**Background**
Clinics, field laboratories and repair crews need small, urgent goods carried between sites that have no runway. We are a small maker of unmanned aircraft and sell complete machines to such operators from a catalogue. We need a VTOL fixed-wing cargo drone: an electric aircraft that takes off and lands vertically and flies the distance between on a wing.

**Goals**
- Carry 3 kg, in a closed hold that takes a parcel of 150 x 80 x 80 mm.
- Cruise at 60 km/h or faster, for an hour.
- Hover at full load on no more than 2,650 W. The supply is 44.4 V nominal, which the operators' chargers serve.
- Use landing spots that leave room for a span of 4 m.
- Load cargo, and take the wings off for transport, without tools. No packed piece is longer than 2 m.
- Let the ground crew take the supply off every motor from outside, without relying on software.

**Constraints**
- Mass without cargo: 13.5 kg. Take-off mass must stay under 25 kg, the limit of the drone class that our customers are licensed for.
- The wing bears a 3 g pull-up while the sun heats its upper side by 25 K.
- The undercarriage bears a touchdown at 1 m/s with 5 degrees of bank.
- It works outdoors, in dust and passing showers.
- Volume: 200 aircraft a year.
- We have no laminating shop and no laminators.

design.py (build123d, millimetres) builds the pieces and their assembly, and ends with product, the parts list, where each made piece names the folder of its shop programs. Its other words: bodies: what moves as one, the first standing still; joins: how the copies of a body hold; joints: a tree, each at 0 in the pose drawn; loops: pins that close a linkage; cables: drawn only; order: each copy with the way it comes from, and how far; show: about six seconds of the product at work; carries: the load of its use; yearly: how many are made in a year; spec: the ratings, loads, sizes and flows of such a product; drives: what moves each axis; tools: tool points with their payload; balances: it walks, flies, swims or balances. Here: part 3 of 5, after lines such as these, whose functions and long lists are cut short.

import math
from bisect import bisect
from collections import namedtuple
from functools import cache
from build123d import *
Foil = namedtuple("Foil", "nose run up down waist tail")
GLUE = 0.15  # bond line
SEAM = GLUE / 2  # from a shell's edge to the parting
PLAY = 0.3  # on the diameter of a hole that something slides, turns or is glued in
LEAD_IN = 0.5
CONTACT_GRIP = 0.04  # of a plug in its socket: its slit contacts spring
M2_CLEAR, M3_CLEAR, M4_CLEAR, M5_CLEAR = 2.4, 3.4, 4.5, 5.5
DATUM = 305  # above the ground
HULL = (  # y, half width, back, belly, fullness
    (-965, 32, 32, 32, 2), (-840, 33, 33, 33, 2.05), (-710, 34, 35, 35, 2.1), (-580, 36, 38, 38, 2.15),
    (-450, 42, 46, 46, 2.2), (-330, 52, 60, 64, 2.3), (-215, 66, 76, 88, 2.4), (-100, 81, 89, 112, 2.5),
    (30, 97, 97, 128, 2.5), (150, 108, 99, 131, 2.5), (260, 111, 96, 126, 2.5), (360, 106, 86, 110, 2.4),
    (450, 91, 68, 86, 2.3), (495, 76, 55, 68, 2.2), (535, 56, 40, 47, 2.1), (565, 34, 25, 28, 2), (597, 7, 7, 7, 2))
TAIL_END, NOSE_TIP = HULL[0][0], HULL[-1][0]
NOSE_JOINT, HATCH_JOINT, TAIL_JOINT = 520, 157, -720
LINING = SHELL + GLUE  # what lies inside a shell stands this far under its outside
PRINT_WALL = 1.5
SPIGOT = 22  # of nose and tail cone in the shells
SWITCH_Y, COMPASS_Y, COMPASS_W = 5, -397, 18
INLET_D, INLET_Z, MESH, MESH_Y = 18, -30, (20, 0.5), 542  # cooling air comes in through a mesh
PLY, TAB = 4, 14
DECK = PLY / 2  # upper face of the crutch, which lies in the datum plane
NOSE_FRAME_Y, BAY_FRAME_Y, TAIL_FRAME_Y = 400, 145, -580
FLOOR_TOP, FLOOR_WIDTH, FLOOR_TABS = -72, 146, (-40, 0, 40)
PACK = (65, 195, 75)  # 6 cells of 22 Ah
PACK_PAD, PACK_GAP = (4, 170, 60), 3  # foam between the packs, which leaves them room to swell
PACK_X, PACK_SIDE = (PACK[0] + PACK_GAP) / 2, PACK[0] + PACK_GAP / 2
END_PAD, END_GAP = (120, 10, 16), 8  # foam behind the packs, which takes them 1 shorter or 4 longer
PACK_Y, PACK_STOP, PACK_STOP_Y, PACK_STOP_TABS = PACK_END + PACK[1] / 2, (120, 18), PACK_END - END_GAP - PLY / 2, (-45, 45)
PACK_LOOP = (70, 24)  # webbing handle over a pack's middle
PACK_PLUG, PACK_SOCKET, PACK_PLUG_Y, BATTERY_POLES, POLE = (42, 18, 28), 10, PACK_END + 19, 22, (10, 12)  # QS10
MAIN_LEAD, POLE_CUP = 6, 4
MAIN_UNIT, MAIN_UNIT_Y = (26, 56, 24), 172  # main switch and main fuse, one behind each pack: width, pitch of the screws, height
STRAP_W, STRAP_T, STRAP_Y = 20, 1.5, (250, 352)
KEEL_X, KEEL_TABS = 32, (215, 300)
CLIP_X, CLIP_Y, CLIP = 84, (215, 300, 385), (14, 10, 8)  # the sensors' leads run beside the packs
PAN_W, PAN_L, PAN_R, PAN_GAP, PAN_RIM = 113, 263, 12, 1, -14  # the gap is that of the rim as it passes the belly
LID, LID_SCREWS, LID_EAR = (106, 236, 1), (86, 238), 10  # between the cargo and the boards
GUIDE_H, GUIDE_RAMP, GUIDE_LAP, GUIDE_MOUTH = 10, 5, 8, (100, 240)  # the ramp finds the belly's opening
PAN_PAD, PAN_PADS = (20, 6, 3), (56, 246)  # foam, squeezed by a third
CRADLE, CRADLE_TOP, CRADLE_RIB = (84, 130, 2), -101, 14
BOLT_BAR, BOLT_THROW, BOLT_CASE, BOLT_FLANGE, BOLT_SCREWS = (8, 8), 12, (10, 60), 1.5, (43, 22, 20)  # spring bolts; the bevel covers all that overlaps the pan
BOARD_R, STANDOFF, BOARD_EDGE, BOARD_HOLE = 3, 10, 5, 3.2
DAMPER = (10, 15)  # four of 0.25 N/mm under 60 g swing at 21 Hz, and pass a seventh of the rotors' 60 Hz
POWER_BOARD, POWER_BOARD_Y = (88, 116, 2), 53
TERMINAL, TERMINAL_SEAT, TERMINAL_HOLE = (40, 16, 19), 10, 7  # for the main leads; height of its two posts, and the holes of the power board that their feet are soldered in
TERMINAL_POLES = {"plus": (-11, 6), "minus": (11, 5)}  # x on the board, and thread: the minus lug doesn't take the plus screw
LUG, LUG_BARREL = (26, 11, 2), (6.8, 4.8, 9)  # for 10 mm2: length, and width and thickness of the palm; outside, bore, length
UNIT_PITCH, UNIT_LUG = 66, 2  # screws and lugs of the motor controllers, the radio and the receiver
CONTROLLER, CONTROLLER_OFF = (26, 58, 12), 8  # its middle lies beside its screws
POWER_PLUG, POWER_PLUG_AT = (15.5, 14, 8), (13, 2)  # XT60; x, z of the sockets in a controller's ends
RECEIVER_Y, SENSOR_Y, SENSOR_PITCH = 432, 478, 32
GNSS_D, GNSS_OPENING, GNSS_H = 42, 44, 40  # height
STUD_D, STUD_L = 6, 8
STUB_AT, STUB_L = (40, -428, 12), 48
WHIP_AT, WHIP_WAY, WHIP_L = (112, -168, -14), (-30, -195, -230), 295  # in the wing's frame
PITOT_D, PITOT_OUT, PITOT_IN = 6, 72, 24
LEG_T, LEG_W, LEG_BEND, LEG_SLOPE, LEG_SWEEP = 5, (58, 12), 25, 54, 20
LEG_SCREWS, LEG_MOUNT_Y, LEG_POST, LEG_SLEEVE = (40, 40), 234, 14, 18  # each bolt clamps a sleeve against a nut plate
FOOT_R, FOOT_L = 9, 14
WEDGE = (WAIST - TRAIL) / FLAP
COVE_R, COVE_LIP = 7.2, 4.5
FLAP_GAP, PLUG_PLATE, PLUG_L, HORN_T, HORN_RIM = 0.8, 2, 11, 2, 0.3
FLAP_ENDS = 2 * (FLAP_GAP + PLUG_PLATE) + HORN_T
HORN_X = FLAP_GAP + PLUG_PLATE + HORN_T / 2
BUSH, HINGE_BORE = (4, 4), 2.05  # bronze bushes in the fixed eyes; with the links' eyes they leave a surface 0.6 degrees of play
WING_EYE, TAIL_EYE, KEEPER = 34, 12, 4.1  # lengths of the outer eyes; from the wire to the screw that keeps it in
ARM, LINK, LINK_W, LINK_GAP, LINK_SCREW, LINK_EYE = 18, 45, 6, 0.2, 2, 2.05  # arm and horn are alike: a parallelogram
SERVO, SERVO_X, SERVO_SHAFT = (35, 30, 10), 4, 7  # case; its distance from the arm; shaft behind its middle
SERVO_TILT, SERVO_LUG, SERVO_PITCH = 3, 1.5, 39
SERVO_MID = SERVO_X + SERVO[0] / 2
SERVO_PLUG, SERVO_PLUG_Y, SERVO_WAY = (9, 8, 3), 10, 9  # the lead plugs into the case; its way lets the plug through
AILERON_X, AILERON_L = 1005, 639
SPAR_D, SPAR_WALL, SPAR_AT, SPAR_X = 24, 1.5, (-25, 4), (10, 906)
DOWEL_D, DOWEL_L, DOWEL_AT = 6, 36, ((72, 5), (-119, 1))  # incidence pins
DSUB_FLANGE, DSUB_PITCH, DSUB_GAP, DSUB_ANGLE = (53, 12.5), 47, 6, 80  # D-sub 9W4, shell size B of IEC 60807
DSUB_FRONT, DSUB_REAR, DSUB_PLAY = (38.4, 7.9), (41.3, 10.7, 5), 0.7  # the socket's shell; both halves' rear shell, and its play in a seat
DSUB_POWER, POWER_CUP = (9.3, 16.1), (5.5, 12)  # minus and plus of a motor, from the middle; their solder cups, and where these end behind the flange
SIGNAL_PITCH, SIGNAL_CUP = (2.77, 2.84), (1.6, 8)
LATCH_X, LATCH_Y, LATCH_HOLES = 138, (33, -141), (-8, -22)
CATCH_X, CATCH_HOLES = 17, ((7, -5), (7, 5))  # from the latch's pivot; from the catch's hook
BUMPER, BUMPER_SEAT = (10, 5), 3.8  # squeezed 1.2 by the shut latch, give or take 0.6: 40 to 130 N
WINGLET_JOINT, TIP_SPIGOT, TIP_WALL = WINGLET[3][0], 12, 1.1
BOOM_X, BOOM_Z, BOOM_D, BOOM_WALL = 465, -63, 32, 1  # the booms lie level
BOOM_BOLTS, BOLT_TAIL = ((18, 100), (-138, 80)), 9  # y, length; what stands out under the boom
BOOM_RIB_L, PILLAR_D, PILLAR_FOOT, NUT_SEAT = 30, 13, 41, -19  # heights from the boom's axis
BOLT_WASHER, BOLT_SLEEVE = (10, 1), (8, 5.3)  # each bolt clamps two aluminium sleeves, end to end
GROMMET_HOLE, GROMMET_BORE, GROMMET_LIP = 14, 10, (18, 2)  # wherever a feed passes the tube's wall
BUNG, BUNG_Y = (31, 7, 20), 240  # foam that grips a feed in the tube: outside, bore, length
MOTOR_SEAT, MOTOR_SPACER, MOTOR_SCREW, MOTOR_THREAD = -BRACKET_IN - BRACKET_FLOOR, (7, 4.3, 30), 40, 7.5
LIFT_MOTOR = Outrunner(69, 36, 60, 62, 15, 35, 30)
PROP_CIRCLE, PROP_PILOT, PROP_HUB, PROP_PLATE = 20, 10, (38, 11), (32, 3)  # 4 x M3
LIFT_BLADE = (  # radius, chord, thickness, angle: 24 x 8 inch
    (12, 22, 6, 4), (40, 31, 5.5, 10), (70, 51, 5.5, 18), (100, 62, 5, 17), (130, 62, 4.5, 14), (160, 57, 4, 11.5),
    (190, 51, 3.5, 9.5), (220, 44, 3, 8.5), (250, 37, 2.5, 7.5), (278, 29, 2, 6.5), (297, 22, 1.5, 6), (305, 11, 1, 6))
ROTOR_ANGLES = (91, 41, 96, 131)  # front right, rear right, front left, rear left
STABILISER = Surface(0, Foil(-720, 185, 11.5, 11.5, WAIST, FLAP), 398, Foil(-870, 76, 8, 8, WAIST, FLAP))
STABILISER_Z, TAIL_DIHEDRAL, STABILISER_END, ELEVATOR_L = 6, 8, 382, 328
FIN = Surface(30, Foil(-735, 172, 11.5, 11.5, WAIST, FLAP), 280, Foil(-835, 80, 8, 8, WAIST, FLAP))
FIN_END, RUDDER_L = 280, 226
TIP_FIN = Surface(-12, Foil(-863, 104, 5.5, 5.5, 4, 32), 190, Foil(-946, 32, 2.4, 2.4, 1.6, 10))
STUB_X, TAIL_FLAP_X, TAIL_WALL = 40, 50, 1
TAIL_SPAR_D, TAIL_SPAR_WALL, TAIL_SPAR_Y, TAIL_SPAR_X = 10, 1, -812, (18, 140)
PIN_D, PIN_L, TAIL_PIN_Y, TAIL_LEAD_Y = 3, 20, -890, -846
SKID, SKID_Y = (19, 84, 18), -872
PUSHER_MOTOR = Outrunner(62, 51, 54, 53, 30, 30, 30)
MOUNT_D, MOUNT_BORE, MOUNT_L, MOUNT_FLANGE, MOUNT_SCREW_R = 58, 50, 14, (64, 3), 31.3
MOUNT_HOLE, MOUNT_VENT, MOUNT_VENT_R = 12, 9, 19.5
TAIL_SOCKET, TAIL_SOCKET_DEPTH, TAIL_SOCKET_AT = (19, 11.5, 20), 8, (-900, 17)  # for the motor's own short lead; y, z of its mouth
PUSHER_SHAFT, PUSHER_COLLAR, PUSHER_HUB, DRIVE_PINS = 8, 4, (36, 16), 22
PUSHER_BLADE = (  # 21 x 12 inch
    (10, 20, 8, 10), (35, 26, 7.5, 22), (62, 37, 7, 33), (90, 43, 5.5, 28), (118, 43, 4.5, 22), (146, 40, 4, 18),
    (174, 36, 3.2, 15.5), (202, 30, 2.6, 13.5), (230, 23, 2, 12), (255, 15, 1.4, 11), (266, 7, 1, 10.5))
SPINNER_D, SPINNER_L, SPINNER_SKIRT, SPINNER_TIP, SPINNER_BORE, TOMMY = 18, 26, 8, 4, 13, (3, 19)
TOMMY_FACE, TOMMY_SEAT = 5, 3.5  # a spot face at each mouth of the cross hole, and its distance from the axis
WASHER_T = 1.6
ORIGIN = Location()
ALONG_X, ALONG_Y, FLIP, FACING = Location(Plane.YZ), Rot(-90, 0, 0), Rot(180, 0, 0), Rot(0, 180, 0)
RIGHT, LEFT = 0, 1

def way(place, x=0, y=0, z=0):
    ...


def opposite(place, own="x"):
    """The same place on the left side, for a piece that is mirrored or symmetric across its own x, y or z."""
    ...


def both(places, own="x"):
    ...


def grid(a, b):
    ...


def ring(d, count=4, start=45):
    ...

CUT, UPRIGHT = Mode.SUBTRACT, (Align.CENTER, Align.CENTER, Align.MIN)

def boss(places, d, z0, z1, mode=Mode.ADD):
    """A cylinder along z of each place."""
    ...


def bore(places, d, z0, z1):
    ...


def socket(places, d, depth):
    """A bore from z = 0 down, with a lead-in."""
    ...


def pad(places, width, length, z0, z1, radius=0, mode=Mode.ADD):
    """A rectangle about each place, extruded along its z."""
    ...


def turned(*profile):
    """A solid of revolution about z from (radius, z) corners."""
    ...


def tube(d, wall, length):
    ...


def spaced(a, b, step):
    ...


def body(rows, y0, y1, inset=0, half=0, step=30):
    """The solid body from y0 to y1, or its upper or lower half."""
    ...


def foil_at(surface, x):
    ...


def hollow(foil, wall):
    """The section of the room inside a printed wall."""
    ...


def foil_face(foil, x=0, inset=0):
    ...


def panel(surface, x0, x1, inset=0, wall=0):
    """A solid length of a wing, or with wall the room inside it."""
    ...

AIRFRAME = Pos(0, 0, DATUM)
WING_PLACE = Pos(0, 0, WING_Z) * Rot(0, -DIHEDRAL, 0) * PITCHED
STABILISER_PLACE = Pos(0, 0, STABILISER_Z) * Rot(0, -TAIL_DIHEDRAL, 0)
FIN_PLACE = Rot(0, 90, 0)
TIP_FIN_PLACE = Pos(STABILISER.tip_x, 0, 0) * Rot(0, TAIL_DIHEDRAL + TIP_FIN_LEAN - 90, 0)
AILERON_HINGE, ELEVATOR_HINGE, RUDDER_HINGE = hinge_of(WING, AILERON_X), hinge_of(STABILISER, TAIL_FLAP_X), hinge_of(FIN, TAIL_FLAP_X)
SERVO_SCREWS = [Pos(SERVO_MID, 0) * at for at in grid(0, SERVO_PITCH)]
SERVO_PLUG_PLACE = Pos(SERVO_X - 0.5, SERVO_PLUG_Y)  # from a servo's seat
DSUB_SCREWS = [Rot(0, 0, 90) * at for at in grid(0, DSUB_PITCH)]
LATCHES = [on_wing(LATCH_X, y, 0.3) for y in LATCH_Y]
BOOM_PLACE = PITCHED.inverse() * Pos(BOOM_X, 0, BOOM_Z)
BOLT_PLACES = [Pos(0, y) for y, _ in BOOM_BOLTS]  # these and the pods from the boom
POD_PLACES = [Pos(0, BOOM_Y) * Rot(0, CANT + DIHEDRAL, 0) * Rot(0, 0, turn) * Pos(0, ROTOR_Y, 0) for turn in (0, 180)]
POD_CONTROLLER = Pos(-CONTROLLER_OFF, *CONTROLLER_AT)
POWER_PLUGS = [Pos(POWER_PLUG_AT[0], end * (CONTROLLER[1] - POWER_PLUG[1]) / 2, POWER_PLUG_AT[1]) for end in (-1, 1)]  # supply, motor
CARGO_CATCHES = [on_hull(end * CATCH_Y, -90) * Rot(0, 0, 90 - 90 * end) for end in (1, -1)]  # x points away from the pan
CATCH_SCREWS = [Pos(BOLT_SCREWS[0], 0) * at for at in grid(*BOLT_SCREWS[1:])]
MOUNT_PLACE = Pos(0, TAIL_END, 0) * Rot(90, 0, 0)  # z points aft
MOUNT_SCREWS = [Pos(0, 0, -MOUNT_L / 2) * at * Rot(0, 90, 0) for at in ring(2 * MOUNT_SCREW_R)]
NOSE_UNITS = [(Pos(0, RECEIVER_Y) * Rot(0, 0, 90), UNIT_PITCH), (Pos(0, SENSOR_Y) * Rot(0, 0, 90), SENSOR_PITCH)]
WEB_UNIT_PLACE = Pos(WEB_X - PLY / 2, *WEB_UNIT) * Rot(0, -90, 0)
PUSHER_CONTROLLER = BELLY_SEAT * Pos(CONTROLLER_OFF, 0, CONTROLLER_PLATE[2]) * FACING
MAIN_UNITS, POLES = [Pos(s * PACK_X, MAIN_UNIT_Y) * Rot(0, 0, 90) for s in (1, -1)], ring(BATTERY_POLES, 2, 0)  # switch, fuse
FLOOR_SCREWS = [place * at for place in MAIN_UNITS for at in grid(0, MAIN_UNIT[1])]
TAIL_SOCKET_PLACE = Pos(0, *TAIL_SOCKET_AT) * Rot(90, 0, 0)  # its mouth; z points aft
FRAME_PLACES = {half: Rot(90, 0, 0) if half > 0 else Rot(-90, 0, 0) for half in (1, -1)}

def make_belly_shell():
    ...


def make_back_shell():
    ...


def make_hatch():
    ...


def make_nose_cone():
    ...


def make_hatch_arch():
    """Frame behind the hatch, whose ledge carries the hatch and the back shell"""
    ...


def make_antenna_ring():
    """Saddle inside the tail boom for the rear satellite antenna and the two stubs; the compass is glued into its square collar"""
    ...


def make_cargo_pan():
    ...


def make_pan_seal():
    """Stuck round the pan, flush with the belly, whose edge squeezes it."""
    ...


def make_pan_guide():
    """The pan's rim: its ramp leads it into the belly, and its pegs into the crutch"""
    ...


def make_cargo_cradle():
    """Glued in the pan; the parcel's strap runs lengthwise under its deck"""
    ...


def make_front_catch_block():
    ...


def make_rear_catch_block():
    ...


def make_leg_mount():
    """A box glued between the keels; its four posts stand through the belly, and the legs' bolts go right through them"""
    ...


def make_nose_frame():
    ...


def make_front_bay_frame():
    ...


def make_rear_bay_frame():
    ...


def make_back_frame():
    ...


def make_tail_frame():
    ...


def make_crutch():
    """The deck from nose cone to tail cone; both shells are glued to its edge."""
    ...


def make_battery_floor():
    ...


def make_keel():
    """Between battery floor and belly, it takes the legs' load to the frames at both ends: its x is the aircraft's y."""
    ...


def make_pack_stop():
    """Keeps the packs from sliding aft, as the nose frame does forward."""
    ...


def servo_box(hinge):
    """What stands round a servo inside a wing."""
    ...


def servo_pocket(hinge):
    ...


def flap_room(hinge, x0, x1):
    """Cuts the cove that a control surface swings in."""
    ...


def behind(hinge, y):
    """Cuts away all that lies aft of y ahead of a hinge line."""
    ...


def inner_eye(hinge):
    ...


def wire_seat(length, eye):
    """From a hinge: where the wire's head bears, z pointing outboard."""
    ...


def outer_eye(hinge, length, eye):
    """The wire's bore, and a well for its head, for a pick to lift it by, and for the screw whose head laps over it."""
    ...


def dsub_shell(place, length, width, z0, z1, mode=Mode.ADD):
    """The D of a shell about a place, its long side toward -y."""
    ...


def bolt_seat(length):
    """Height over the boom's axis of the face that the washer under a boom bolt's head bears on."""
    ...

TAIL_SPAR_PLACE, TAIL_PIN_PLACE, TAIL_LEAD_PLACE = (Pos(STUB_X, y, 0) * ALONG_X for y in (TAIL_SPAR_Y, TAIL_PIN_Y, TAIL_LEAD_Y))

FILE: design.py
def make_tail_cone():
    """With stubs for both stabilisers and the fin, the bore for the pusher's mount, and under its roof a holder for the motor's socket."""
    def at_roots(at):
        return [*both([STABILISER_PLACE * at]), FIN_PLACE * at]

    def stubs(x1, wall=0):
        right, fin = (place * panel(surface, TAIL_SPAR_X[0], x1, wall=wall) for place, surface in ((STABILISER_PLACE, STABILISER), (FIN_PLACE, FIN)))
        return [right, mirror(right, Plane.YZ), fin]

    outer, inner = stubs(STUB_X), stubs(STUB_X - 2, PRINT_WALL)
    with BuildPart() as room:
        add(body(HULL, TAIL_JOINT - 4, TAIL_JOINT + SPIGOT + 1, LINING + PRINT_WALL))
        add(body(HULL, TAIL_END + MOUNT_L + 4, TAIL_JOINT - 3, PRINT_WALL))
        add(inner)
        bore([Pos(0, TAIL_SPAR_Y) * ALONG_Y], 100, -1.5, 1.5)  # bulkhead
        bore(at_roots(TAIL_SPAR_PLACE), TAIL_SPAR_D + 5, TAIL_SPAR_X[0] - STUB_X - 2, 0)
        bore(at_roots(TAIL_PIN_PLACE), PIN_D + 4, -PIN_L / 2 - 2, 0)
        boss([Pos(0, TAIL_SPAR_Y, 6) * ALONG_Y], 28, -4, 4)
        pad([TAIL_SOCKET_PLACE], TAIL_SOCKET[0] + 4, TAIL_SOCKET[1] + 4, -TAIL_SOCKET[2] - 2, -TAIL_SOCKET_DEPTH, 2, CUT)
        pad([TAIL_SOCKET_PLACE * Pos(0, TAIL_SOCKET[1])], 4, TAIL_SOCKET[1], -TAIL_SOCKET[2] - 2, -TAIL_SOCKET_DEPTH, mode=CUT)
    with BuildPart() as cone:
        add(body(HULL, TAIL_END, TAIL_JOINT - SEAM))
        add(body(HULL, TAIL_JOINT - 1, TAIL_JOINT + SPIGOT, LINING))
        add(outer)
        add(room.part, mode=CUT)
        socket([MOUNT_PLACE], MOUNT_D + PLAY, MOUNT_L + 0.5)
        bore([MOUNT_PLACE], MOUNT_BORE + 4, -MOUNT_L - 6, 0)
        bore([MOUNT_PLACE * at for at in MOUNT_SCREWS], 6.5, 0, 4)
        bore([MOUNT_PLACE * at for at in MOUNT_SCREWS], M3_CLEAR, -5, 1)
        socket(at_roots(TAIL_SPAR_PLACE), TAIL_SPAR_D + PLAY, STUB_X - TAIL_SPAR_X[0])
        socket(at_roots(TAIL_PIN_PLACE), PIN_D + PLAY, PIN_L / 2)
        bore(at_roots(TAIL_LEAD_PLACE), 11, -4, 1)
        pad([TAIL_SOCKET_PLACE], TAIL_SOCKET[0] + PLAY, TAIL_SOCKET[1] + PLAY, -TAIL_SOCKET[2], 0, 1, CUT)
        pad([TAIL_SOCKET_PLACE], POWER_PLUG[0] + 1, POWER_PLUG[2] + 1, -TAIL_SOCKET[2] - 3, 0, mode=CUT)  # the lead's far plug passes
    return cone.part


def tail_panel(surface, end, hinge):
    """A hollow stabiliser or fin with its spar socket, web and servo box; the tip is open."""
    x0 = STUB_X + SEAM
    with BuildPart() as room:
        add(panel(surface, x0 + 2, end + 1, wall=TAIL_WALL))
        behind(hinge, COVE_R + TAIL_WALL)
        add(servo_box(hinge), mode=CUT)
        bore([TAIL_SPAR_PLACE], TAIL_SPAR_D + 3.5, 0, TAIL_SPAR_X[1] - STUB_X + 3)
        pad([Pos((x0 + TAIL_SPAR_X[1]) / 2, TAIL_SPAR_Y)], TAIL_SPAR_X[1] - x0, 1.6, -20, 20, mode=CUT)
        pad([hinge * Pos((end - x0) / 2 + 10, 42)], end - x0 - 72, TAIL_WALL, -20, 20, mode=CUT)
        bore([TAIL_PIN_PLACE], PIN_D + 4, 0, PIN_L / 2 + 2)
    with BuildPart() as part:
        add(panel(surface, x0, end))
        flap_room(hinge, 0, end)
        add(room.part, mode=CUT)
        inner_eye(hinge)
        servo_pocket(hinge)
        socket([TAIL_SPAR_PLACE * Pos(0, 0, SEAM) * FLIP], TAIL_SPAR_D + PLAY, TAIL_SPAR_X[1] - STUB_X + 1)
        socket([TAIL_PIN_PLACE * Pos(0, 0, SEAM) * FLIP], PIN_D + PLAY, PIN_L / 2 + 0.5)
        bore([TAIL_LEAD_PLACE], SERVO_WAY + 2, -1, 9)
        pad([Pos(x0, TAIL_SPAR_Y + 32) * ALONG_X], 36, 10, -1, 4, 4.5, CUT)
    return part.part


@cache
def make_right_stabiliser():
    return tail_panel(STABILISER, STABILISER_END, ELEVATOR_HINGE)


def make_left_stabiliser():
    return mirror(make_right_stabiliser(), Plane.YZ)


def make_ventral_fin():
    return tail_panel(FIN, FIN_END, RUDDER_HINGE)


def tip_cap(surface, end, hinge, length):
    """Closes a tail panel: a spigot in its open tip, and the end of the cove."""
    with BuildPart() as spigot:
        extrude(foil_face(hollow(foil_at(surface, end), TAIL_WALL), end + 0.6, GLUE), TIP_SPIGOT, dir=-way(hinge, x=1))
        behind(hinge, COVE_R + TAIL_WALL + GLUE)
    with BuildPart() as cap:
        add(panel(surface, end + SEAM, end + 19))
        add(spigot.part)
        flap_room(hinge, 0, length + FLAP_ENDS)
    return cap.part

@cache
def make_right_tip_fin():
    """Lies flat, x along its height; its cap closes the stabiliser."""
    inward = TIP_FIN_PLACE.inverse()
    with BuildPart() as fin:
        add(inward * tip_cap(STABILISER, STABILISER_END, ELEVATOR_HINGE, ELEVATOR_L))
        split(bisect_by=Plane.XY)
        add(panel(TIP_FIN, TIP_FIN.root_x, TIP_FIN.tip_x))
        add(panel(TIP_FIN, 12, TIP_FIN.tip_x - 45, wall=TAIL_WALL), mode=CUT)
        bore([Pos(0, y) * ALONG_X for y in (-900, -925)], 5, TIP_FIN.root_x - 1, 14)  # powder and water drain
        outer_eye(inward * ELEVATOR_HINGE, ELEVATOR_L, TAIL_EYE)
    return fin.part


def make_left_tip_fin():
    return mirror(make_right_tip_fin(), Plane.YZ)


def make_skid():
    """The third foot, under the fin"""
    with BuildPart() as skid:
        with Locations((DATUM - SKID[0] / 2, SKID_Y)):
            Box(*SKID)
        fillet(skid.edges(), 7)
        add(tip_cap(FIN, FIN_END, RUDDER_HINGE, RUDDER_L))
        outer_eye(RUDDER_HINGE, RUDDER_L, TAIL_EYE)
    return skid.part


def make_tail_spar():
    return tube(TAIL_SPAR_D, TAIL_SPAR_WALL, TAIL_SPAR_X[1] - TAIL_SPAR_X[0])


def make_pusher_mount():
    """A cup that the motor is screwed to from inside, and that then goes into the tail cone."""
    r, flange, t = MOUNT_D / 2, MOUNT_FLANGE[0] / 2, MOUNT_FLANGE[1]
    with BuildPart() as mount:
        add(turned((MOUNT_HOLE / 2, 0), (MOUNT_BORE / 2, 0), (MOUNT_BORE / 2, -MOUNT_L), (r - LEAD_IN, -MOUNT_L), (r, LEAD_IN - MOUNT_L),
                   (r, 0), (flange, 0), (flange, t - LEAD_IN), (flange - LEAD_IN, t), (MOUNT_HOLE / 2, t)))
        bore(ring(PUSHER_MOTOR.circle), M4_CLEAR, -1, t)
        bore(ring(2 * MOUNT_VENT_R, start=0), MOUNT_VENT, -1, t)
        bore(MOUNT_SCREWS, 3, -8, 0)
    return mount.part


def make_spinner():
    """Nut of the pusher propeller, M8, with a hole for a tommy bar."""
    with BuildPart() as spinner:
        add(turned((0, 0), (SPINNER_D / 2, 0), (SPINNER_D / 2, SPINNER_SKIRT), (SPINNER_TIP / 2, SPINNER_L), (0, SPINNER_L)))
        bore([ORIGIN], PUSHER_SHAFT, 0, SPINNER_BORE - 3)
        bore([ORIGIN], 6.8, 0, SPINNER_BORE)
        mouths = both([Pos(TOMMY_SEAT, 0, TOMMY[1]) * ALONG_X])
        bore(mouths, TOMMY_FACE, 0, SPINNER_D / 2)
        bore(mouths[:1], TOMMY[0], -SPINNER_D, 0)
    return spinner.part


# ================================================================ Bought units

def outrunner_base(motor):
    with BuildPart() as base:
        with BuildSketch():
            Circle(motor.base / 2)
            with PolarLocations(motor.base / 2 - 3, 4):
                Circle(motor.base / 5.5, mode=CUT)
        extrude(amount=MOTOR_THREAD)
        boss([ORIGIN], 22, 0, motor.height - 5)  # holds the two ball bearings
        bore(ring(motor.circle), 4, 0, MOTOR_THREAD)
        bore([ORIGIN], 10.2, 0, motor.height)
    return base.part


def outrunner_windings(motor):
    middle = (MOTOR_THREAD + motor.height - 4) / 2
    with BuildPart() as windings:
        boss([ORIGIN], motor.stator, middle - motor.stack / 2, middle + motor.stack / 2)
        boss([ORIGIN], motor.stator - 3, MOTOR_THREAD + 1, motor.height - 5)
        bore([ORIGIN], 22, 0, motor.height)
        pad(ring(motor.stator - 8, 12, 15), 14, 2, 0, motor.height, mode=CUT)
    return windings.part


def outrunner_bell(motor):
    with BuildPart() as bell:
        boss([ORIGIN], motor.d, MOTOR_THREAD + 0.5, motor.height - 1.5)
        chamfer(bell.edges().sort_by(Axis.Z)[-1], 1)
        bore([ORIGIN], motor.stator + 0.6, 0, motor.height - 4)
        pad(ring((motor.seat + motor.stator) / 2, 6, 30), (motor.stator - motor.seat) / 2 - 2, motor.stator / 4, 0, motor.height, 3, CUT)
        boss([ORIGIN], motor.seat, motor.height - 4.8, motor.height)
        boss([ORIGIN], 10, 0.5, motor.height)
    return bell.part


def make_lift_motor_base():
    return outrunner_base(LIFT_MOTOR)


def make_lift_motor_windings():
    return outrunner_windings(LIFT_MOTOR)


def make_lift_motor_bell():
    with BuildPart() as bell:
        add(outrunner_bell(LIFT_MOTOR))
        boss([ORIGIN], PROP_PILOT - 0.05, LIFT_MOTOR.height, LIFT_MOTOR.height + 5)
        bore(ring(PROP_CIRCLE), 3, LIFT_MOTOR.height - 5, LIFT_MOTOR.height)
    return bell.part


def make_pusher_motor_base():
    return outrunner_base(PUSHER_MOTOR)


def make_pusher_motor_windings():
    return outrunner_windings(PUSHER_MOTOR)


PUSHER_SEAT = PUSHER_MOTOR.height + PUSHER_COLLAR
PUSHER_NUT = PUSHER_SEAT + PUSHER_HUB[1] + WASHER_T
PUSHER_TIP = PUSHER_NUT + SPINNER_BORE - 5


def make_pusher_motor_bell():
    with BuildPart() as bell:
        add(outrunner_bell(PUSHER_MOTOR))
        boss([ORIGIN], PUSHER_MOTOR.seat - 2, PUSHER_MOTOR.height, PUSHER_SEAT)
        boss([ORIGIN], PUSHER_SHAFT, PUSHER_SEAT, PUSHER_TIP)
        boss(grid(0, DRIVE_PINS), 3, PUSHER_SEAT, PUSHER_SEAT + 4)
    return bell.part


def propeller(blade, hub):
    """Two blades along x that pull toward +z when they turn counter-clockwise about it."""
    sections = []
    for radius, chord, thickness, angle in blade:
        foil = Foil(0.45 * chord, 0.9 * chord, 0.7 * thickness, 0.3 * thickness, 0.25 + WEDGE * 0.1 * chord, 0.1 * chord)
        sections.append(Rot(angle, 0, 0) * foil_face(foil, radius))
    with BuildPart() as one:
        loft(sections)
    with BuildPart() as part:
        Cylinder(hub[0] / 2, hub[1], rotation=(0, 0, 90))
        with PolarLocations(0, 2):
            add(one.part)
    return part.part


@cache
def make_ccw_propeller():
    with BuildPart() as part:
        add(propeller(LIFT_BLADE, PROP_HUB))
        bore([ORIGIN], PROP_PILOT, -10, 10)
        bore(ring(PROP_CIRCLE), 3.2, -10, 10)
    return part.part


def make_cw_propeller():
    return mirror(make_ccw_propeller(), Plane.XZ)


def make_pusher_propeller():
    """It turns the way that tightens the spinner's right-hand thread."""
    with BuildPart() as part:
        add(mirror(propeller(PUSHER_BLADE, PUSHER_HUB), Plane.XZ, mode=Mode.PRIVATE))
        bore([ORIGIN], PUSHER_SHAFT + 0.1, -10, 10)
        bore(grid(0, DRIVE_PINS), 3.1, PUSHER_HUB[1] / 2 - 5, 10)
    return part.part


def make_motor_controller():
    """Its lugs bear on z = 0, the board lies above and the heat sink below; it has a socket in each end."""
    (width, length, height), middle = CONTROLLER, Pos(CONTROLLER_OFF, 0)
    with BuildPart() as unit:
        pad([middle], width, length, -UNIT_LUG, height, 2)
        pad([ORIGIN], 9, UNIT_PITCH + 9, -UNIT_LUG, 0, 3)
        pad([middle * Pos(x, 0) for x in spaced(-10, 10, 4)], 1.4, length - 6, -UNIT_LUG - 3, 0)
        bore(grid(0, UNIT_PITCH), 3.2, -UNIT_LUG, 0)
        pad(POWER_PLUGS, *POWER_PLUG[:2], 0, POWER_PLUG[2], mode=CUT)
        pad([Pos(POWER_PLUG_AT[0] + 1, 0) * at for at in grid(0, length)], POWER_PLUG[0] + 3, 12, 0, height, mode=CUT)  # for the fingers
    return unit.part


def power_plug():
    with BuildPart() as plug:
        pad([ORIGIN], *POWER_PLUG[:2], -CONTACT_GRIP / 2, POWER_PLUG[2] + CONTACT_GRIP / 2)
        chamfer(plug.edges().filter_by(Axis.Y).group_by(Axis.X)[-1], 2)
    return plug.part


def make_feed_plug():
    return power_plug()


def make_motor_plug():
    return power_plug()


def make_motor_socket():
    """Its mouth is z = 0."""
    with BuildPart() as part:
        pad([ORIGIN], *TAIL_SOCKET[:2], -TAIL_SOCKET[2], 0, 1)
        pad([ORIGIN], POWER_PLUG[0], POWER_PLUG[2], -TAIL_SOCKET_DEPTH, 0, mode=CUT)
    return part.part


def boxed_unit(width, pitch, height):
    with BuildPart() as unit:
        pad([ORIGIN], width, pitch - 10, 0, height, 3)
        chamfer(unit.edges().group_by(Axis.Z)[-1], 1)
        pad([ORIGIN], 12, pitch + 9, 0, UNIT_LUG, 3)
        bore(grid(0, pitch), 3.2, 0, UNIT_LUG)
    return unit.part


def make_radio():
    return boxed_unit(36, UNIT_PITCH, 14)


def make_satellite_receiver():
    return boxed_unit(44, UNIT_PITCH, 14)


def make_airspeed_sensor():
    return boxed_unit(18, SENSOR_PITCH, 11)


def make_main_fuse():
    return boxed_unit(*MAIN_UNIT)


def make_main_switch():
    return boxed_unit(*MAIN_UNIT)


def make_main_terminal():
    """Each post lies in a stall of its own, open ahead, that keeps its lug from turning."""
    with BuildPart() as terminal:
        pad([ORIGIN], *TERMINAL[:2], 0, TERMINAL[2], 2)
        for x, d in TERMINAL_POLES.values():
            pad([Pos(x, TERMINAL[1] / 2)], LUG[1] + 1.5, TERMINAL[1] + LUG[1] + 1.5, TERMINAL_SEAT, TERMINAL[2], 3, CUT)
            boss([Pos(x, 0)], TERMINAL_HOLE - 0.2, -POWER_BOARD[2] - 1, 0)
            bore([Pos(x, 0)], d, 1, TERMINAL_SEAT)
    return terminal.part


def ring_lug(pole):
    """Its palm lies on z = 0, and the lead leaves along x."""
    (length, width, t), (outside, inside, barrel) = LUG, LUG_BARREL
    mouth = [Pos(length - width / 2, 0, outside / 2) * ALONG_X]
    with BuildPart() as lug:
        with BuildSketch():
            Circle(width / 2)
            Rectangle(width / 2, width, align=(Align.MIN, Align.CENTER))
            Polygon((width / 2, -width / 2), (length - width / 2 - barrel + 1, -1.5), (length - width / 2 - barrel + 1, 1.5), (width / 2, width / 2), align=None)
            Circle(TERMINAL_POLES[pole][1] / 2 + 0.2, mode=CUT)
        extrude(amount=t)
        boss(mouth, outside, -barrel - 2, 0)
        bore(mouth, inside, -barrel, 0)
    return lug.part


def make_plus_lug():
    return ring_lug("plus")


def make_minus_lug():
    return ring_lug("minus")


def make_compass():
    with BuildPart() as unit:
        pad([ORIGIN], COMPASS_W, COMPASS_W, -12, -4, 2)
        boss([ORIGIN], 6, -4, 0)
        bore([ORIGIN], 3, -6, 0)
    return unit.part


def antenna(d, length, crown, foot=0):
    """A radome on an M6 stud, through which its lead leaves."""
    with BuildPart() as part:
        boss([ORIGIN], d, 0, length)
        fillet(part.edges().sort_by(Axis.Z)[-1], crown)
        if foot:
            boss([ORIGIN], foot, 0, 22)
        boss([ORIGIN], STUD_D, 1 - STUD_L, 0)
    return part.part


def make_satellite_antenna():
    return antenna(GNSS_D, GNSS_H, 7)


def make_whip_antenna():
    return antenna(9, WHIP_L, 4, 12)


def make_stub_antenna():
    return antenna(9, STUB_L, 3)


def make_pitot():
    r = PITOT_D / 2
    return turned((1, -PITOT_IN), (r, -PITOT_IN), (r, 0), (r + 3, 0), (r, 10), (r, PITOT_OUT - 4), (1.5, PITOT_OUT), (1, PITOT_OUT))


def make_inlet_mesh():
    return turned((0, 0), (MESH[0] / 2, 0), (MESH[0] / 2, MESH[1]), (0, MESH[1]))


def loop(width, height, thickness=STRAP_T):
    """A closed strap about y, with the given room inside."""
    with BuildPart() as strap:
        with BuildSketch(Plane.XZ):
            RectangleRounded(width + 2 * thickness, height + 2 * thickness, thickness + 0.3)
            RectangleRounded(width, height, 0.3, mode=CUT)
        extrude(amount=STRAP_W / 2, both=True)
    return strap.part


def make_battery():
    with BuildPart() as pack:
        Box(*PACK, align=UPRIGHT)
        fillet(pack.edges(), 3)
        add(Pos(0, 0, PACK[2] + PACK_LOOP[1] / 2 - 1) * Rot(0, 0, 90) * loop(*PACK_LOOP))
        well = Pos(0, PACK_PLUG_Y - PACK_Y, PACK[2] - PACK_SOCKET)
        pad([well], PACK_PLUG[0] + PLAY, PACK_PLUG[1] + PLAY, 0, PACK_SOCKET, 4, CUT)
        bore([well * at for at in POLES], POLE[0], -POLE[1] - 1, 0)
    return pack.part


def block(size):
    with BuildPart() as foam:
        Box(*size)
    return foam.part


def make_pack_pad():
    return block(PACK_PAD)


def make_end_pad():
    return block(END_PAD)


def make_pan_pad():
    return block(PAN_PAD)


def make_battery_plug():
    with BuildPart() as plug:
        pad([ORIGIN], *PACK_PLUG[:2], 0, PACK_PLUG[2], 4)
        boss(POLES, POLE[0] + CONTACT_GRIP, -POLE[1], 0)
        chamfer(plug.edges().group_by(Axis.Z)[0], LEAD_IN)
        bore(POLES, MAIN_LEAD + 0.4, -POLE_CUP, PACK_PLUG[2])  # solder cups
    return plug.part


def make_battery_strap():
    return loop(2 * PACK_SIDE, PACK[2] + PLY)


def make_cargo_strap():
    """Drawn tight round the empty cradle; it opens to a parcel 95 high."""
    return loop(*CRADLE[1:])


def make_cargo_bolt_case():
    """Its flanges bear on z = 0; the bolt's spring is inside."""
    (start, end), (width, height) = BOLT_CASE, BOLT_BAR
    with BuildPart() as case:
        pad([Pos(BOLT_SCREWS[0], 0)], BOLT_SCREWS[1] + 10, BOLT_SCREWS[2] + 7, 0, BOLT_FLANGE, 3)
        pad([Pos((start + end) / 2, 0)], end - start, width + 2 * BOLT_FLANGE + PLAY, 0, height + BOLT_FLANGE, 2)
        pad([ORIGIN], 2 * (end - 2), width + PLAY, 0, height + 0.1, mode=CUT)
        pad([Pos(start + 12 + BOLT_THROW / 2, 0)], BOLT_THROW + 6.2, 6.2, 0, 2 * height, 3, CUT)
        bore(CATCH_SCREWS, 3.2, 0, BOLT_FLANGE)
    return case.part


def make_cargo_bolt():
    (start, end), (width, height) = BOLT_CASE, BOLT_BAR
    with BuildPart() as bolt:
        with BuildSketch(Plane.XZ):
            Polygon((start - BOLT_THROW, 0), (end - BOLT_THROW - 8, 0), (end - BOLT_THROW - 8, height), (start - BOLT_THROW + height - 0.8, height), (start - BOLT_THROW, 0.8), align=None)
        extrude(amount=width / 2, both=True)
        boss([Pos(start + 12, 0)], 6, height, height + 9)  # for the thumb
    return bolt.part


def make_cable_clip():
    width, length, height = CLIP
    with BuildPart() as clip:
        pad([ORIGIN], width, length, 0, height)
        pad([ORIGIN], width - 3, length, 1.2, height - 1.2, mode=CUT)
        pad([Pos(width / 2, 0)], 4, length, 1.2, 2.2, mode=CUT)
    return clip.part


def make_damper():
    with BuildPart() as damper:
        boss([ORIGIN], DAMPER[0], 0, DAMPER[1])
        bore([ORIGIN], 3, 0, 6)
        bore([ORIGIN], 3, DAMPER[1] - 6, DAMPER[1])
    return damper.part


def make_foot():
    with BuildPart() as foot:
        boss([ORIGIN], 2 * FOOT_R, -FOOT_R, FOOT_L)
        fillet(foot.edges().sort_by(Axis.Z)[0], FOOT_R - 0.01)
        pad([ORIGIN], LEG_T, LEG_W[1], 0, FOOT_L, mode=CUT)
    return foot.part


def make_servo_case():
    with BuildPart() as case:
        pad([Pos(SERVO_MID, 0)], SERVO[0], SERVO[1], -SERVO[2] / 2, SERVO[2] / 2, 1)
        pad([Pos(SERVO_MID, 0)], 8, SERVO_PITCH + 7, -SERVO_LUG / 2, SERVO_LUG / 2, 3)
        bore(SERVO_SCREWS, M2_CLEAR, -2, 2)
        bore([Pos(0, -SERVO_SHAFT) * ALONG_X], 5.1, 0, SERVO_X + 6)
        add(SERVO_PLUG_PLACE * block(SERVO_PLUG), mode=CUT)
    return case.part


def make_servo_plug():
    return block((*SERVO_PLUG[:2], SERVO_PLUG[2] + CONTACT_GRIP))


def make_hinge_bush():
    return turned((HINGE_BORE / 2 + 0.3, 0), (BUSH[0] / 2, 0), (BUSH[0] / 2, -BUSH[1]), (HINGE_BORE / 2 + 0.3, -BUSH[1]), (HINGE_BORE / 2, 0.3 - BUSH[1]), (HINGE_BORE / 2, -0.3))


def make_servo_output():
    """The splined shaft with its aluminium arm, along z."""
    with BuildPart() as output:
        with BuildSketch():
            Circle(4.5)
            with Locations((0, -ARM / 2)):
                SlotCenterToCenter(ARM, 6, rotation=90)
        extrude(amount=HORN_T / 2, both=True)
        boss([ORIGIN], 8, 0, SERVO_X - 0.2)
        boss([ORIGIN], 5, 0, SERVO_X + 5.9)
        bore([Pos(0, -ARM)], LINK_SCREW, -HORN_T, HORN_T)
    return output.part


def dsub_half():
    """Its flange bears on z = 0; behind it stand the rear shell and nine solder cups."""
    power = [Pos(end * x, 0) for end in (-1, 1) for x in DSUB_POWER]
    signals = [Pos(k * SIGNAL_PITCH[0] / 2, (k % 2 - 0.5) * SIGNAL_PITCH[1]) for k in range(-2, 3)]
    with BuildPart() as part:
        pad([ORIGIN], *DSUB_FLANGE, 0, 1, 1)
        dsub_shell(ORIGIN, *DSUB_REAR[:2], -DSUB_REAR[2], 0)
        boss(power, POWER_CUP[0], -POWER_CUP[1], 0)
        bore(power, POWER_CUP[0] - 2.5, -POWER_CUP[1], -DSUB_REAR[2] - 2)
        boss(signals, SIGNAL_CUP[0], -SIGNAL_CUP[1], 0)
        bore(DSUB_SCREWS, 3.1, 0, 1)
    return part.part


def make_wing_socket():
    with BuildPart() as part:
        add(dsub_half())
        dsub_shell(ORIGIN, *DSUB_FRONT, 1, DSUB_GAP + 0.5)
    return part.part


def make_wing_plug():
    with BuildPart() as part:
        add(dsub_half())
        dsub_shell(ORIGIN, DSUB_FRONT[0] + 1.5, DSUB_FRONT[1] + 1.5, 1, DSUB_GAP + 0.5)
        dsub_shell(ORIGIN, DSUB_FRONT[0] + 0.5, DSUB_FRONT[1] + 0.5, 1, DSUB_GAP + 1, CUT)
    return part.part


# Toggle latch 50 x 18: sheet, wire, heights of the lever's pivot and of the bail, the bail's pivot behind the lever's
LATCH_T, LATCH_WIRE, LATCH_PIVOT, LATCH_BAIL, LATCH_CRANK = 1, 2, 6.2, 4.6, 5
LATCH_TOP, LATCH_SAFETY = LATCH_PIVOT + 4.8, -15  # the shut lever rests on a tongue of the base, whose barb springs over it


def make_latch_base():
    with BuildPart() as base:
        with BuildSketch(Plane.XZ):
            with Locations((0, LATCH_PIVOT)):
                Circle(3.5)
            Rectangle(7, LATCH_PIVOT, align=(Align.CENTER, Align.MIN))
        extrude(amount=4.85, both=True)
        pad([ORIGIN], 10, 7.7, LATCH_T, 12, mode=CUT)
        pad([Pos(-13, 0)], 28, 9.7, 0, LATCH_T, 2)
        bore([Pos(x, 0) for x in LATCH_HOLES], 3.2, 0, LATCH_T)
        boss([Pos(0, 0, LATCH_PIVOT) * ALONG_Y], 2.5, -6.7, 6.7)
        pad([Pos(LATCH_SAFETY, 0)], LATCH_T, 9, 0, LATCH_TOP - LATCH_T)
        pad([Pos(LATCH_SAFETY, 0)], LATCH_T, 3, 0, LATCH_TOP + 1.5)
        pad([Pos(LATCH_SAFETY + 0.5, 0)], 2, 3, LATCH_TOP + 0.1, LATCH_TOP + 1.5)
    return base.part


def make_latch_lever():
    top = LATCH_TOP
    with BuildPart() as lever:
        with BuildSketch(Plane.XZ):
            with Locations((0, LATCH_PIVOT)):
                Circle(4.8)
            Polygon((0, top), (-26, top), (-31, top + 2), (-31, top + 1), (-26, top - 1), (-22, top - 2), (-7, 2.6), (0, 1.4), align=None)
        extrude(amount=6, both=True)
        pad([ORIGIN], 52, 10, 0, top - LATCH_T, mode=CUT)
        pad([Pos(5, 0)], 10, 10, 0, top + 1, mode=CUT)
        bore([Pos(0, 0, LATCH_PIVOT) * ALONG_Y], 2.6, -7, 7)
        bore([Pos(-LATCH_CRANK, 0, LATCH_BAIL) * ALONG_Y], LATCH_WIRE + 0.1, -7, 7)
        bore([Pos(x, 0) for x in LATCH_HOLES], 6.2, top - 2, top + 3)  # for the screwdriver
        pad([Pos(LATCH_SAFETY - 0.5, 0)], 2.4, 3.4, top - 2, top + 1, mode=CUT)
    return lever.part


def make_latch_bail():
    end = CATCH_X + LATCH_WIRE / 2
    with BuildPart() as bail:
        with BuildLine(Plane.XY.offset(LATCH_BAIL)) as path:
            FilletPolyline((-LATCH_CRANK, -5), (-LATCH_CRANK, -8), (end, -8), (end, 8), (-LATCH_CRANK, 8), (-LATCH_CRANK, 5), radius=1.6)
        with BuildSketch(Plane((-LATCH_CRANK, -5, LATCH_BAIL), z_dir=(0, 1, 0))):
            Circle(LATCH_WIRE / 2)
        sweep(path=path.line)
    return bail.part


def make_catch():
    top = LATCH_BAIL + 1.5
    with BuildPart() as catch:
        with BuildSketch(Plane.XZ):
            with BuildLine():
                Polyline((-1, top), (-1, 0), (1, 0), (1, LATCH_T), (0, LATCH_T), (0, top))
                RadiusArc((0, top), (2, top + 2), 2)
                Line((2, top + 2), (2, top + 3))
                RadiusArc((-1, top), (2, top + 3), 3)
            make_face()
        extrude(amount=4.75, both=True)
        pad([Pos(5.7, 0)], 11, 18, 0, LATCH_T, 1.5)
        bore([Pos(*at) for at in CATCH_HOLES], 3.2, 0, LATCH_T)
    return catch.part


def make_safety_switch():
    with BuildPart() as switch:
        boss([ORIGIN], 14, 0, 1.5)
        chamfer(switch.edges().sort_by(Axis.Z)[-1], 0.8)
        boss([ORIGIN], 9, 0, 1.8)
        boss([ORIGIN], 12, -12, 0)
        boss([ORIGIN], 10, -18, 0)
        pad(grid(5, 3.6), 0.5, 2.2, -23, -18)
    return switch.part


def make_saddle_washer():
    with BuildPart() as washer:
        boss([ORIGIN], 16, -BOOM_D / 4, 0)
        bore([Pos(0, 0, NUT_SEAT) * ALONG_Y], BOOM_D, -10, 10)
        bore([ORIGIN], BOLT_SLEEVE[0] + PLAY, -BOOM_D / 4, 0)
    return washer.part


def spacer(d, hole, length):
    return tube(d, (d - hole) / 2, length)


def make_boom_sleeve():
    return spacer(*BOLT_SLEEVE, PILLAR_FOOT - NUT_SEAT)


def make_front_rib_sleeve():
    return spacer(*BOLT_SLEEVE, bolt_seat(BOOM_BOLTS[0][1]) - PILLAR_FOOT)


def make_rear_rib_sleeve():
    return spacer(*BOLT_SLEEVE, bolt_seat(BOOM_BOLTS[1][1]) - PILLAR_FOOT)


def make_motor_spacer():
    return spacer(*MOTOR_SPACER)


BLIND_RIVET_D = 4  # body diameter
BLIND_RIVET_GRIP = 2.8  # stack that it is drawn set in
BLIND_RIVET_HEAD = 8.4  # head diameter
BLIND_RIVET_RIM = 0.59  # thickness of the head's rim, over the sheet
BLIND_RIVET_CROWN = 1.7  # height of the head over the sheet
BLIND_RIVET_SINK = 0.0  # depth of the 120 degree countersink, 0 for a dome head
BLIND_RIVET_BULB = 5.8  # diameter of the set blind end
BLIND_RIVET_MANDREL = 2.45  # mandrel diameter


def make_blind_rivet_body():
    bore, back = BLIND_RIVET_MANDREL / 2, -BLIND_RIVET_GRIP
    with BuildPart() as body:
        with BuildSketch(Plane.XZ):
            with BuildLine():
                Polyline((BLIND_RIVET_HEAD / 2, BLIND_RIVET_RIM), (BLIND_RIVET_HEAD / 2, 0), (BLIND_RIVET_D / 2, -BLIND_RIVET_SINK), (BLIND_RIVET_D / 2, back))
                Spline((BLIND_RIVET_D / 2, back), (BLIND_RIVET_BULB / 2, back - 0.4 * BLIND_RIVET_D), (0.54 * BLIND_RIVET_D, back - BLIND_RIVET_D), tangents=((1, 0), (-0.2, -1)))  # swollen by the mandrel
                Polyline((0.54 * BLIND_RIVET_D, back - BLIND_RIVET_D), (bore, back - BLIND_RIVET_D), (bore, BLIND_RIVET_CROWN))
                ThreePointArc((bore, BLIND_RIVET_CROWN), (0.32 * BLIND_RIVET_HEAD, BLIND_RIVET_RIM + 0.72 * (BLIND_RIVET_CROWN - BLIND_RIVET_RIM)), (BLIND_RIVET_HEAD / 2, BLIND_RIVET_RIM))
            make_face()
        revolve(axis=Axis.Z)
    return body.part


def make_blind_rivet_mandrel():
    top, tail = 0.3 * BLIND_RIVET_CROWN, -BLIND_RIVET_GRIP - BLIND_RIVET_D
    with BuildPart() as mandrel:
        with Locations((0, 0, (top + tail) / 2)):
            Cylinder(BLIND_RIVET_MANDREL / 2, top - tail)  # broken off inside the head
        with Locations((0, 0, tail - 0.2 * BLIND_RIVET_D)):
            Cylinder(0.46 * BLIND_RIVET_D, 0.4 * BLIND_RIVET_D)
        fillet(mandrel.edges().group_by(Axis.Z)[0], 0.25 * BLIND_RIVET_D)
    return mandrel.part


def make_grommet():
    bore_r, neck, lip, t = 3.5, MOUNT_VENT / 2, MOUNT_VENT / 2 + 0.7, MOUNT_FLANGE[1]
    return turned((bore_r, -1), (lip, -1), (lip, 0), (neck, 0), (neck, t), (lip, t), (lip, t + 1), (bore_r, t + 1))


def make_boom_grommet():
    """As it sits in the tube, whose crest is z = 0."""
    axis, (lip, t) = [Pos(0, 0, -BOOM_D / 2) * ALONG_Y], GROMMET_LIP
    with BuildPart() as wall:
        add(axis[0] * Pos(0, 0, -lip) * tube(BOOM_D, BOOM_WALL, 2 * lip))
        bore([ORIGIN], GROMMET_HOLE, -BOOM_D / 2, 1)
    with BuildPart() as grommet:
        boss([ORIGIN], lip, -BOOM_D / 2, t + 1)
        add(axis[0] * Pos(0, 0, -lip) * tube(BOOM_D + 2 * t, BOOM_WALL + 2 * t, 2 * lip), mode=Mode.INTERSECT)
        add(wall.part, mode=CUT)
        bore([ORIGIN], GROMMET_BORE, -BOOM_D / 2, t + 1)
    return grommet.part


def make_boom_bung():
    return spacer(*BUNG)


def nut_plate(d):
    with BuildPart() as plate:
        pad([ORIGIN], 5 * d, 2.75 * d, 0, 1, d)
        boss([ORIGIN], 1.75 * d, 0, d + 1)
        bore([ORIGIN], d, 0, d + 1)
    return plate.part


def make_unit_nut_plate():
    return nut_plate(3)


def make_leg_nut_plate():
    return nut_plate(5)


def make_bumper():
    return turned((0, 0), (0, -BUMPER[1]), (0.42 * BUMPER[0], -BUMPER[1]), (BUMPER[0] / 2, 0))


# ================================================================ Standard parts

def with_socket(screw, flats, top, depth):
    with BuildPart() as part:
        add(screw)
        with BuildSketch(Plane.XY.offset(top)):
            RegularPolygon(flats / 2, 6, major_radius=False)
        extrude(amount=-depth, mode=CUT)
    return part.part


def shank(d, length):
    return (0, -length), (0.38 * d, -length), (d / 2, 0.12 * d - length), (d / 2, 0)


def cap_screw(d, length):
    head, flats = {2: (3.8, 1.5), 3: (5.5, 2.5), 4: (7, 3), 5: (8.5, 4), 6: (10, 5)}[d]
    return with_socket(turned(*shank(d, length), (head / 2, 0), (head / 2, 0.9 * d), (0.45 * head, d), (0, d)), flats, d, 0.55 * d)


def button_screw(d, length):
    r, high = 0.95 * d, 0.55 * d
    return with_socket(turned(*shank(d, length), (r, 0), (r, 0.15 * high), (0.9 * r, 0.4 * high), (0.45 * r, high), (0, high)), {3: 2, 4: 2.5, 5: 3}[d], high, 0.6 * high)


def tapping_screw(d, length):
    r, high = 0.95 * d, 0.83 * d
    with BuildPart() as screw:
        add(turned((0, -length), (0.1 * d, -length), (d / 2, 0.8 * d - length), (d / 2, 0), (r, 0), (r, 0.58 * high), (0.66 * r, high), (0, high)))
        pad([ORIGIN, Rot(0, 0, 90)], d, 0.22 * d, high / 2, high, mode=CUT)
    return screw.part


def nut(d, flats, height, collar=0):
    with BuildPart() as part:
        with BuildSketch():
            RegularPolygon(flats / 2, 6, major_radius=False)
        extrude(amount=height)
        if collar:
            boss([ORIGIN], 0.95 * flats, height, collar)
        bore([ORIGIN], d, 0, height + collar)
    return part.part


def dowel(d, length):
    return turned((0, 0), (0.4 * d, 0), (d / 2, d / 10), (d / 2, length - d / 10), (0.4 * d, length), (0, length))


def insert(d, length):
    return turned((d / 2, 0), (d / 2, -length), (d / 2 + 0.5, -length), (d / 2 + 0.5, 0))


def make_switch_nut():
    return nut(12, 14, 3)


def make_standoff():
    with BuildPart() as standoff:
        Cylinder(0.59 * 5.5, STANDOFF, align=UPRIGHT)
        chamfer(standoff.edges().filter_by(GeomType.CIRCLE), 0.08 * 5.5)
        with BuildSketch():
            RegularPolygon(5.5 / 2, 6, major_radius=False, rotation=30)
        extrude(amount=STANDOFF, mode=Mode.INTERSECT)
        bore([ORIGIN], 3, 0, STANDOFF)
    return standoff.part


def make_link_screw():
    return cap_screw(LINK_SCREW, 8)


def make_link_nut():
    return nut(LINK_SCREW, 4, 1.6, 2.2)


def make_keeper_screw():
    return tapping_screw(2.9, 6.5)


def make_tail_pin():
    return dowel(PIN_D, PIN_L)


def make_incidence_pin():
    return dowel(DOWEL_D, DOWEL_L)


def make_servo_screw():
    return tapping_screw(2.2, 9.5)


def make_latch_screw():
    return tapping_screw(2.9, 9.5)


def make_catch_screw():
    return tapping_screw(2.9, 9.5)


def make_plug_screw():
    return tapping_screw(2.9, 9.5)


def make_controller_screw():
    return tapping_screw(2.9, 9.5)


def make_motor_screw():
    return cap_screw(4, MOTOR_SCREW)


def make_propeller_screw():
    return cap_screw(3, 18)


def make_front_boom_bolt():
    return cap_screw(5, BOOM_BOLTS[0][1])


def make_rear_boom_bolt():
    return cap_screw(5, BOOM_BOLTS[1][1])


def make_boom_washer():
    return tube(BOLT_WASHER[0], 2.35, BOLT_WASHER[1])


def make_boom_nut():
    return nut(5, 8, 4.7, 6.2)


def make_pusher_screw():
    return cap_screw(4, 8)


def make_mount_screw():
    return button_screw(3, 6)


def make_pusher_washer():
    return tube(16, 3.8, WASHER_T)


def make_hatch_screw():
    return button_screw(4, 8)


def make_hatch_insert():
    return insert(4, 6)


def make_antenna_insert():
    return insert(STUD_D, STUD_L)


def make_leg_sleeve():
    return spacer(*BOLT_SLEEVE, LEG_SLEEVE)


def make_leg_screw():
    return button_screw(5, 30)


def make_cargo_bolt_screw():
    return tapping_screw(2.9, 9.5)


def make_compass_screw():
    return button_screw(3, 6)


def make_board_screw():
    return button_screw(3, 6)


def make_standoff_screw():
    return button_screw(3, 8)


def make_unit_screw():
    return button_screw(3, 10)


def make_plus_screw():
    return cap_screw(TERMINAL_POLES["plus"][1], 10)


def make_minus_screw():
    return cap_screw(TERMINAL_POLES["minus"][1], 10)


def make_lid_screw():
    return button_screw(3, 10)


def make_plate_screw():
    return tapping_screw(2.9, 9.5)


def make_plate_nut():
    return nut(3, 5.5, 2.4, 4)


# ================================================================ Assembly

HULL_FRAME, WING_FRAME = AIRFRAME, AIRFRAME * WING_PLACE
TAIL_FRAME, FIN_FRAME, BOOM_FRAME = AIRFRAME * STABILISER_PLACE, AIRFRAME * FIN_PLACE, WING_FRAME * BOOM_PLACE

PUSHER_FRAME = AIRFRAME * MOUNT_PLACE * Pos(0, 0, MOUNT_FLANGE[1])
PODS = both([BOOM_FRAME * place for place in POD_PLACES])
ROTORS = [pod * Rot(0, 0, angle) * Pos(0, 0, MOTOR_SEAT) for pod, angle in zip(PODS, ROTOR_ANGLES)]
ROTOR_NAMES = ("front right rotor", "rear right rotor", "front left rotor", "rear left rotor")
PROPELLERS = ("CCW propeller-1", "CW propeller-1", "CW propeller-2", "CCW propeller-2")
HUB = Pos(0, 0, -LIFT_MOTOR.height - PROP_HUB[1] / 2)
Control = namedtuple("Control", "name parts wire side hinge length eye")  # parts: from the root outward
CONTROLS = (
    Control("right aileron", ["Aileron-1", "Aileron knuckle-1", "Aileron-2"], "Aileron wire-1", RIGHT, WING_FRAME * AILERON_HINGE, AILERON_L, WING_EYE),
    Control("left aileron", ["Aileron-3", "Aileron knuckle-2", "Aileron-4"], "Aileron wire-2", LEFT, WING_FRAME * AILERON_HINGE, AILERON_L, WING_EYE),
    Control("right elevator", ["Elevator-1"], "Elevator wire-1", RIGHT, TAIL_FRAME * ELEVATOR_HINGE, ELEVATOR_L, TAIL_EYE),
    Control("left elevator", ["Elevator-2"], "Elevator wire-2", LEFT, TAIL_FRAME * ELEVATOR_HINGE, ELEVATOR_L, TAIL_EYE),
    Control("rudder", ["Rudder-1"], "Rudder wire-1", RIGHT, FIN_FRAME * RUDDER_HINGE, RUDDER_L, TAIL_EYE))
AILERONS, ELEVATORS, RUDDERS = CONTROLS[:2], CONTROLS[2:4], CONTROLS[4:]


def in_hull(places):
    return [HULL_FRAME * place for place in places]


def in_wings(places, own="x"):
    return both([WING_FRAME * place for place in places], own)


def in_booms(places):
    return both([BOOM_FRAME * place for place in places])


def in_tail(place):
    return [*both([TAIL_FRAME * place]), FIN_FRAME * place]


def in_pods(places):
    return [pod * place for pod in PODS for place in places]


def in_controls(places, own="x", controls=CONTROLS):
    """Places is a function of the control surface, and counts from its hinge."""
    return [opposite(c.hinge * place, own) if c.side == LEFT else c.hinge * place for c in controls for place in places(c)]


def on_hinge(along, ahead=0, up=0):
    return ALONG_X * Pos(ahead, up, along)


def at_z(places, z, turn=ORIGIN):
    return [place * Pos(0, 0, z) * turn for place in places]


def flap_place(control):
    return [on_hinge(HORN_X + HORN_T / 2)]


def wire_place(control):
    return [wire_seat(control.length, control.eye)]


def bush_places(control):
    return [ALONG_X, wire_seat(control.length, 0) * FLIP]


def spar_places(x):
    return in_wings([Pos(x[0], *SPAR_AT) * ALONG_X])


def frame_place(y, half):
    return HULL_FRAME * Pos(0, y) * FRAME_PLACES[half]


UNIT_SCREWS = [*(place * Pos(0, 0, DECK) * at for place, pitch in NOSE_UNITS for at in grid(0, pitch)),
               *(opposite(WEB_UNIT_PLACE * at) for at in grid(0, UNIT_PITCH)), *at_z(FLOOR_SCREWS, FLOOR_TOP)]
LID_PLACES = at_z(grid(*LID_SCREWS), -DECK, FLIP)
PLATE_BOLTS = [PUSHER_CONTROLLER * at for at in grid(0, UNIT_PITCH)]
PACK_PLUG_PLACE = Pos(PACK_X, PACK_PLUG_Y, FLOOR_TOP + PACK[2] - PACK_SOCKET)
BOLT_SEATS = [at * Pos(0, 0, bolt_seat(length)) for at, (_, length) in zip(BOLT_PLACES, BOOM_BOLTS)]
CATCHES = [latch * Pos(CATCH_X, 0) for latch in LATCHES]
BOLT_FEET = at_z(BOLT_PLACES, NUT_SEAT, FLIP)
CONTROLLERS = [*in_pods([POD_CONTROLLER]), HULL_FRAME * PUSHER_CONTROLLER]

if __name__ == "__main__":
    def each(places, piece):
        return [place * piece for place in places]

    assembly = Compound(children=[
        HULL_FRAME * make_crutch(),  # Crutch-1
        HULL_FRAME * make_belly_shell(),  # Belly shell-1
        HULL_FRAME * make_back_shell(),  # Back shell-1
        HULL_FRAME * make_hatch(),  # Hatch-1
        HULL_FRAME * make_nose_cone(),  # Nose cone-1
        HULL_FRAME * make_tail_cone(),  # Tail cone-1
        HULL_FRAME * make_hatch_arch(),  # Hatch arch-1
        HULL_FRAME * make_antenna_ring(),  # Antenna ring-1
        HULL_FRAME * make_cargo_pan(),  # Cargo pan-1
        HULL_FRAME * make_pan_seal(),  # Pan seal-1
        HULL_FRAME * make_pan_guide(),  # Pan guide-1
        HULL_FRAME * make_cargo_cradle(),  # Cargo cradle-1
        HULL_FRAME * Pos(0, 0, CRADLE_TOP - CRADLE[2] / 2) * Rot(0, 0, 90) * make_cargo_strap(),  # Cargo strap-1
        *each(in_hull(at_z(grid(*PAN_PADS), PAN_RIM + GUIDE_H + PAN_PAD[2] / 2)), make_pan_pad()),  # Pan pad
        HULL_FRAME * make_front_catch_block(),  # Front catch block-1
        HULL_FRAME * make_rear_catch_block(),  # Rear catch block-1
        *each(in_hull(CARGO_CATCHES), make_cargo_bolt_case()),  # Cargo bolt case
        *each(in_hull(CARGO_CATCHES), make_cargo_bolt()),  # Cargo bolt
        *each(in_hull(at_z([catch * at for catch in CARGO_CATCHES for at in CATCH_SCREWS], BOLT_FLANGE)), make_cargo_bolt_screw()),  # Cargo bolt screw
        HULL_FRAME * make_leg_mount(),  # Leg mount-1
        *each(both([HULL_FRAME * Pos(KEEL_X, 0) * ALONG_X], "z"), make_keel()),  # Keel
        HULL_FRAME * Pos(0, 0, FLOOR_TOP - PLY / 2) * make_battery_floor(),  # Battery floor-1
        HULL_FRAME * Pos(0, PACK_STOP_Y, FLOOR_TOP) * FRAME_PLACES[1] * make_pack_stop(),  # Pack stop-1
        frame_place(NOSE_FRAME_Y, -1) * make_nose_frame(),  # Nose frame-1
        frame_place(BAY_FRAME_Y, -1) * make_front_bay_frame(),  # Front bay frame-1
        frame_place(-BAY_FRAME_Y, -1) * make_rear_bay_frame(),  # Rear bay frame-1
        frame_place(-BAY_FRAME_Y, 1) * make_back_frame(),  # Back frame-1
        *each([frame_place(TAIL_FRAME_Y, 1) * Rot(0, 0, turn) for turn in (0, 180)], make_tail_frame()),  # Tail frame
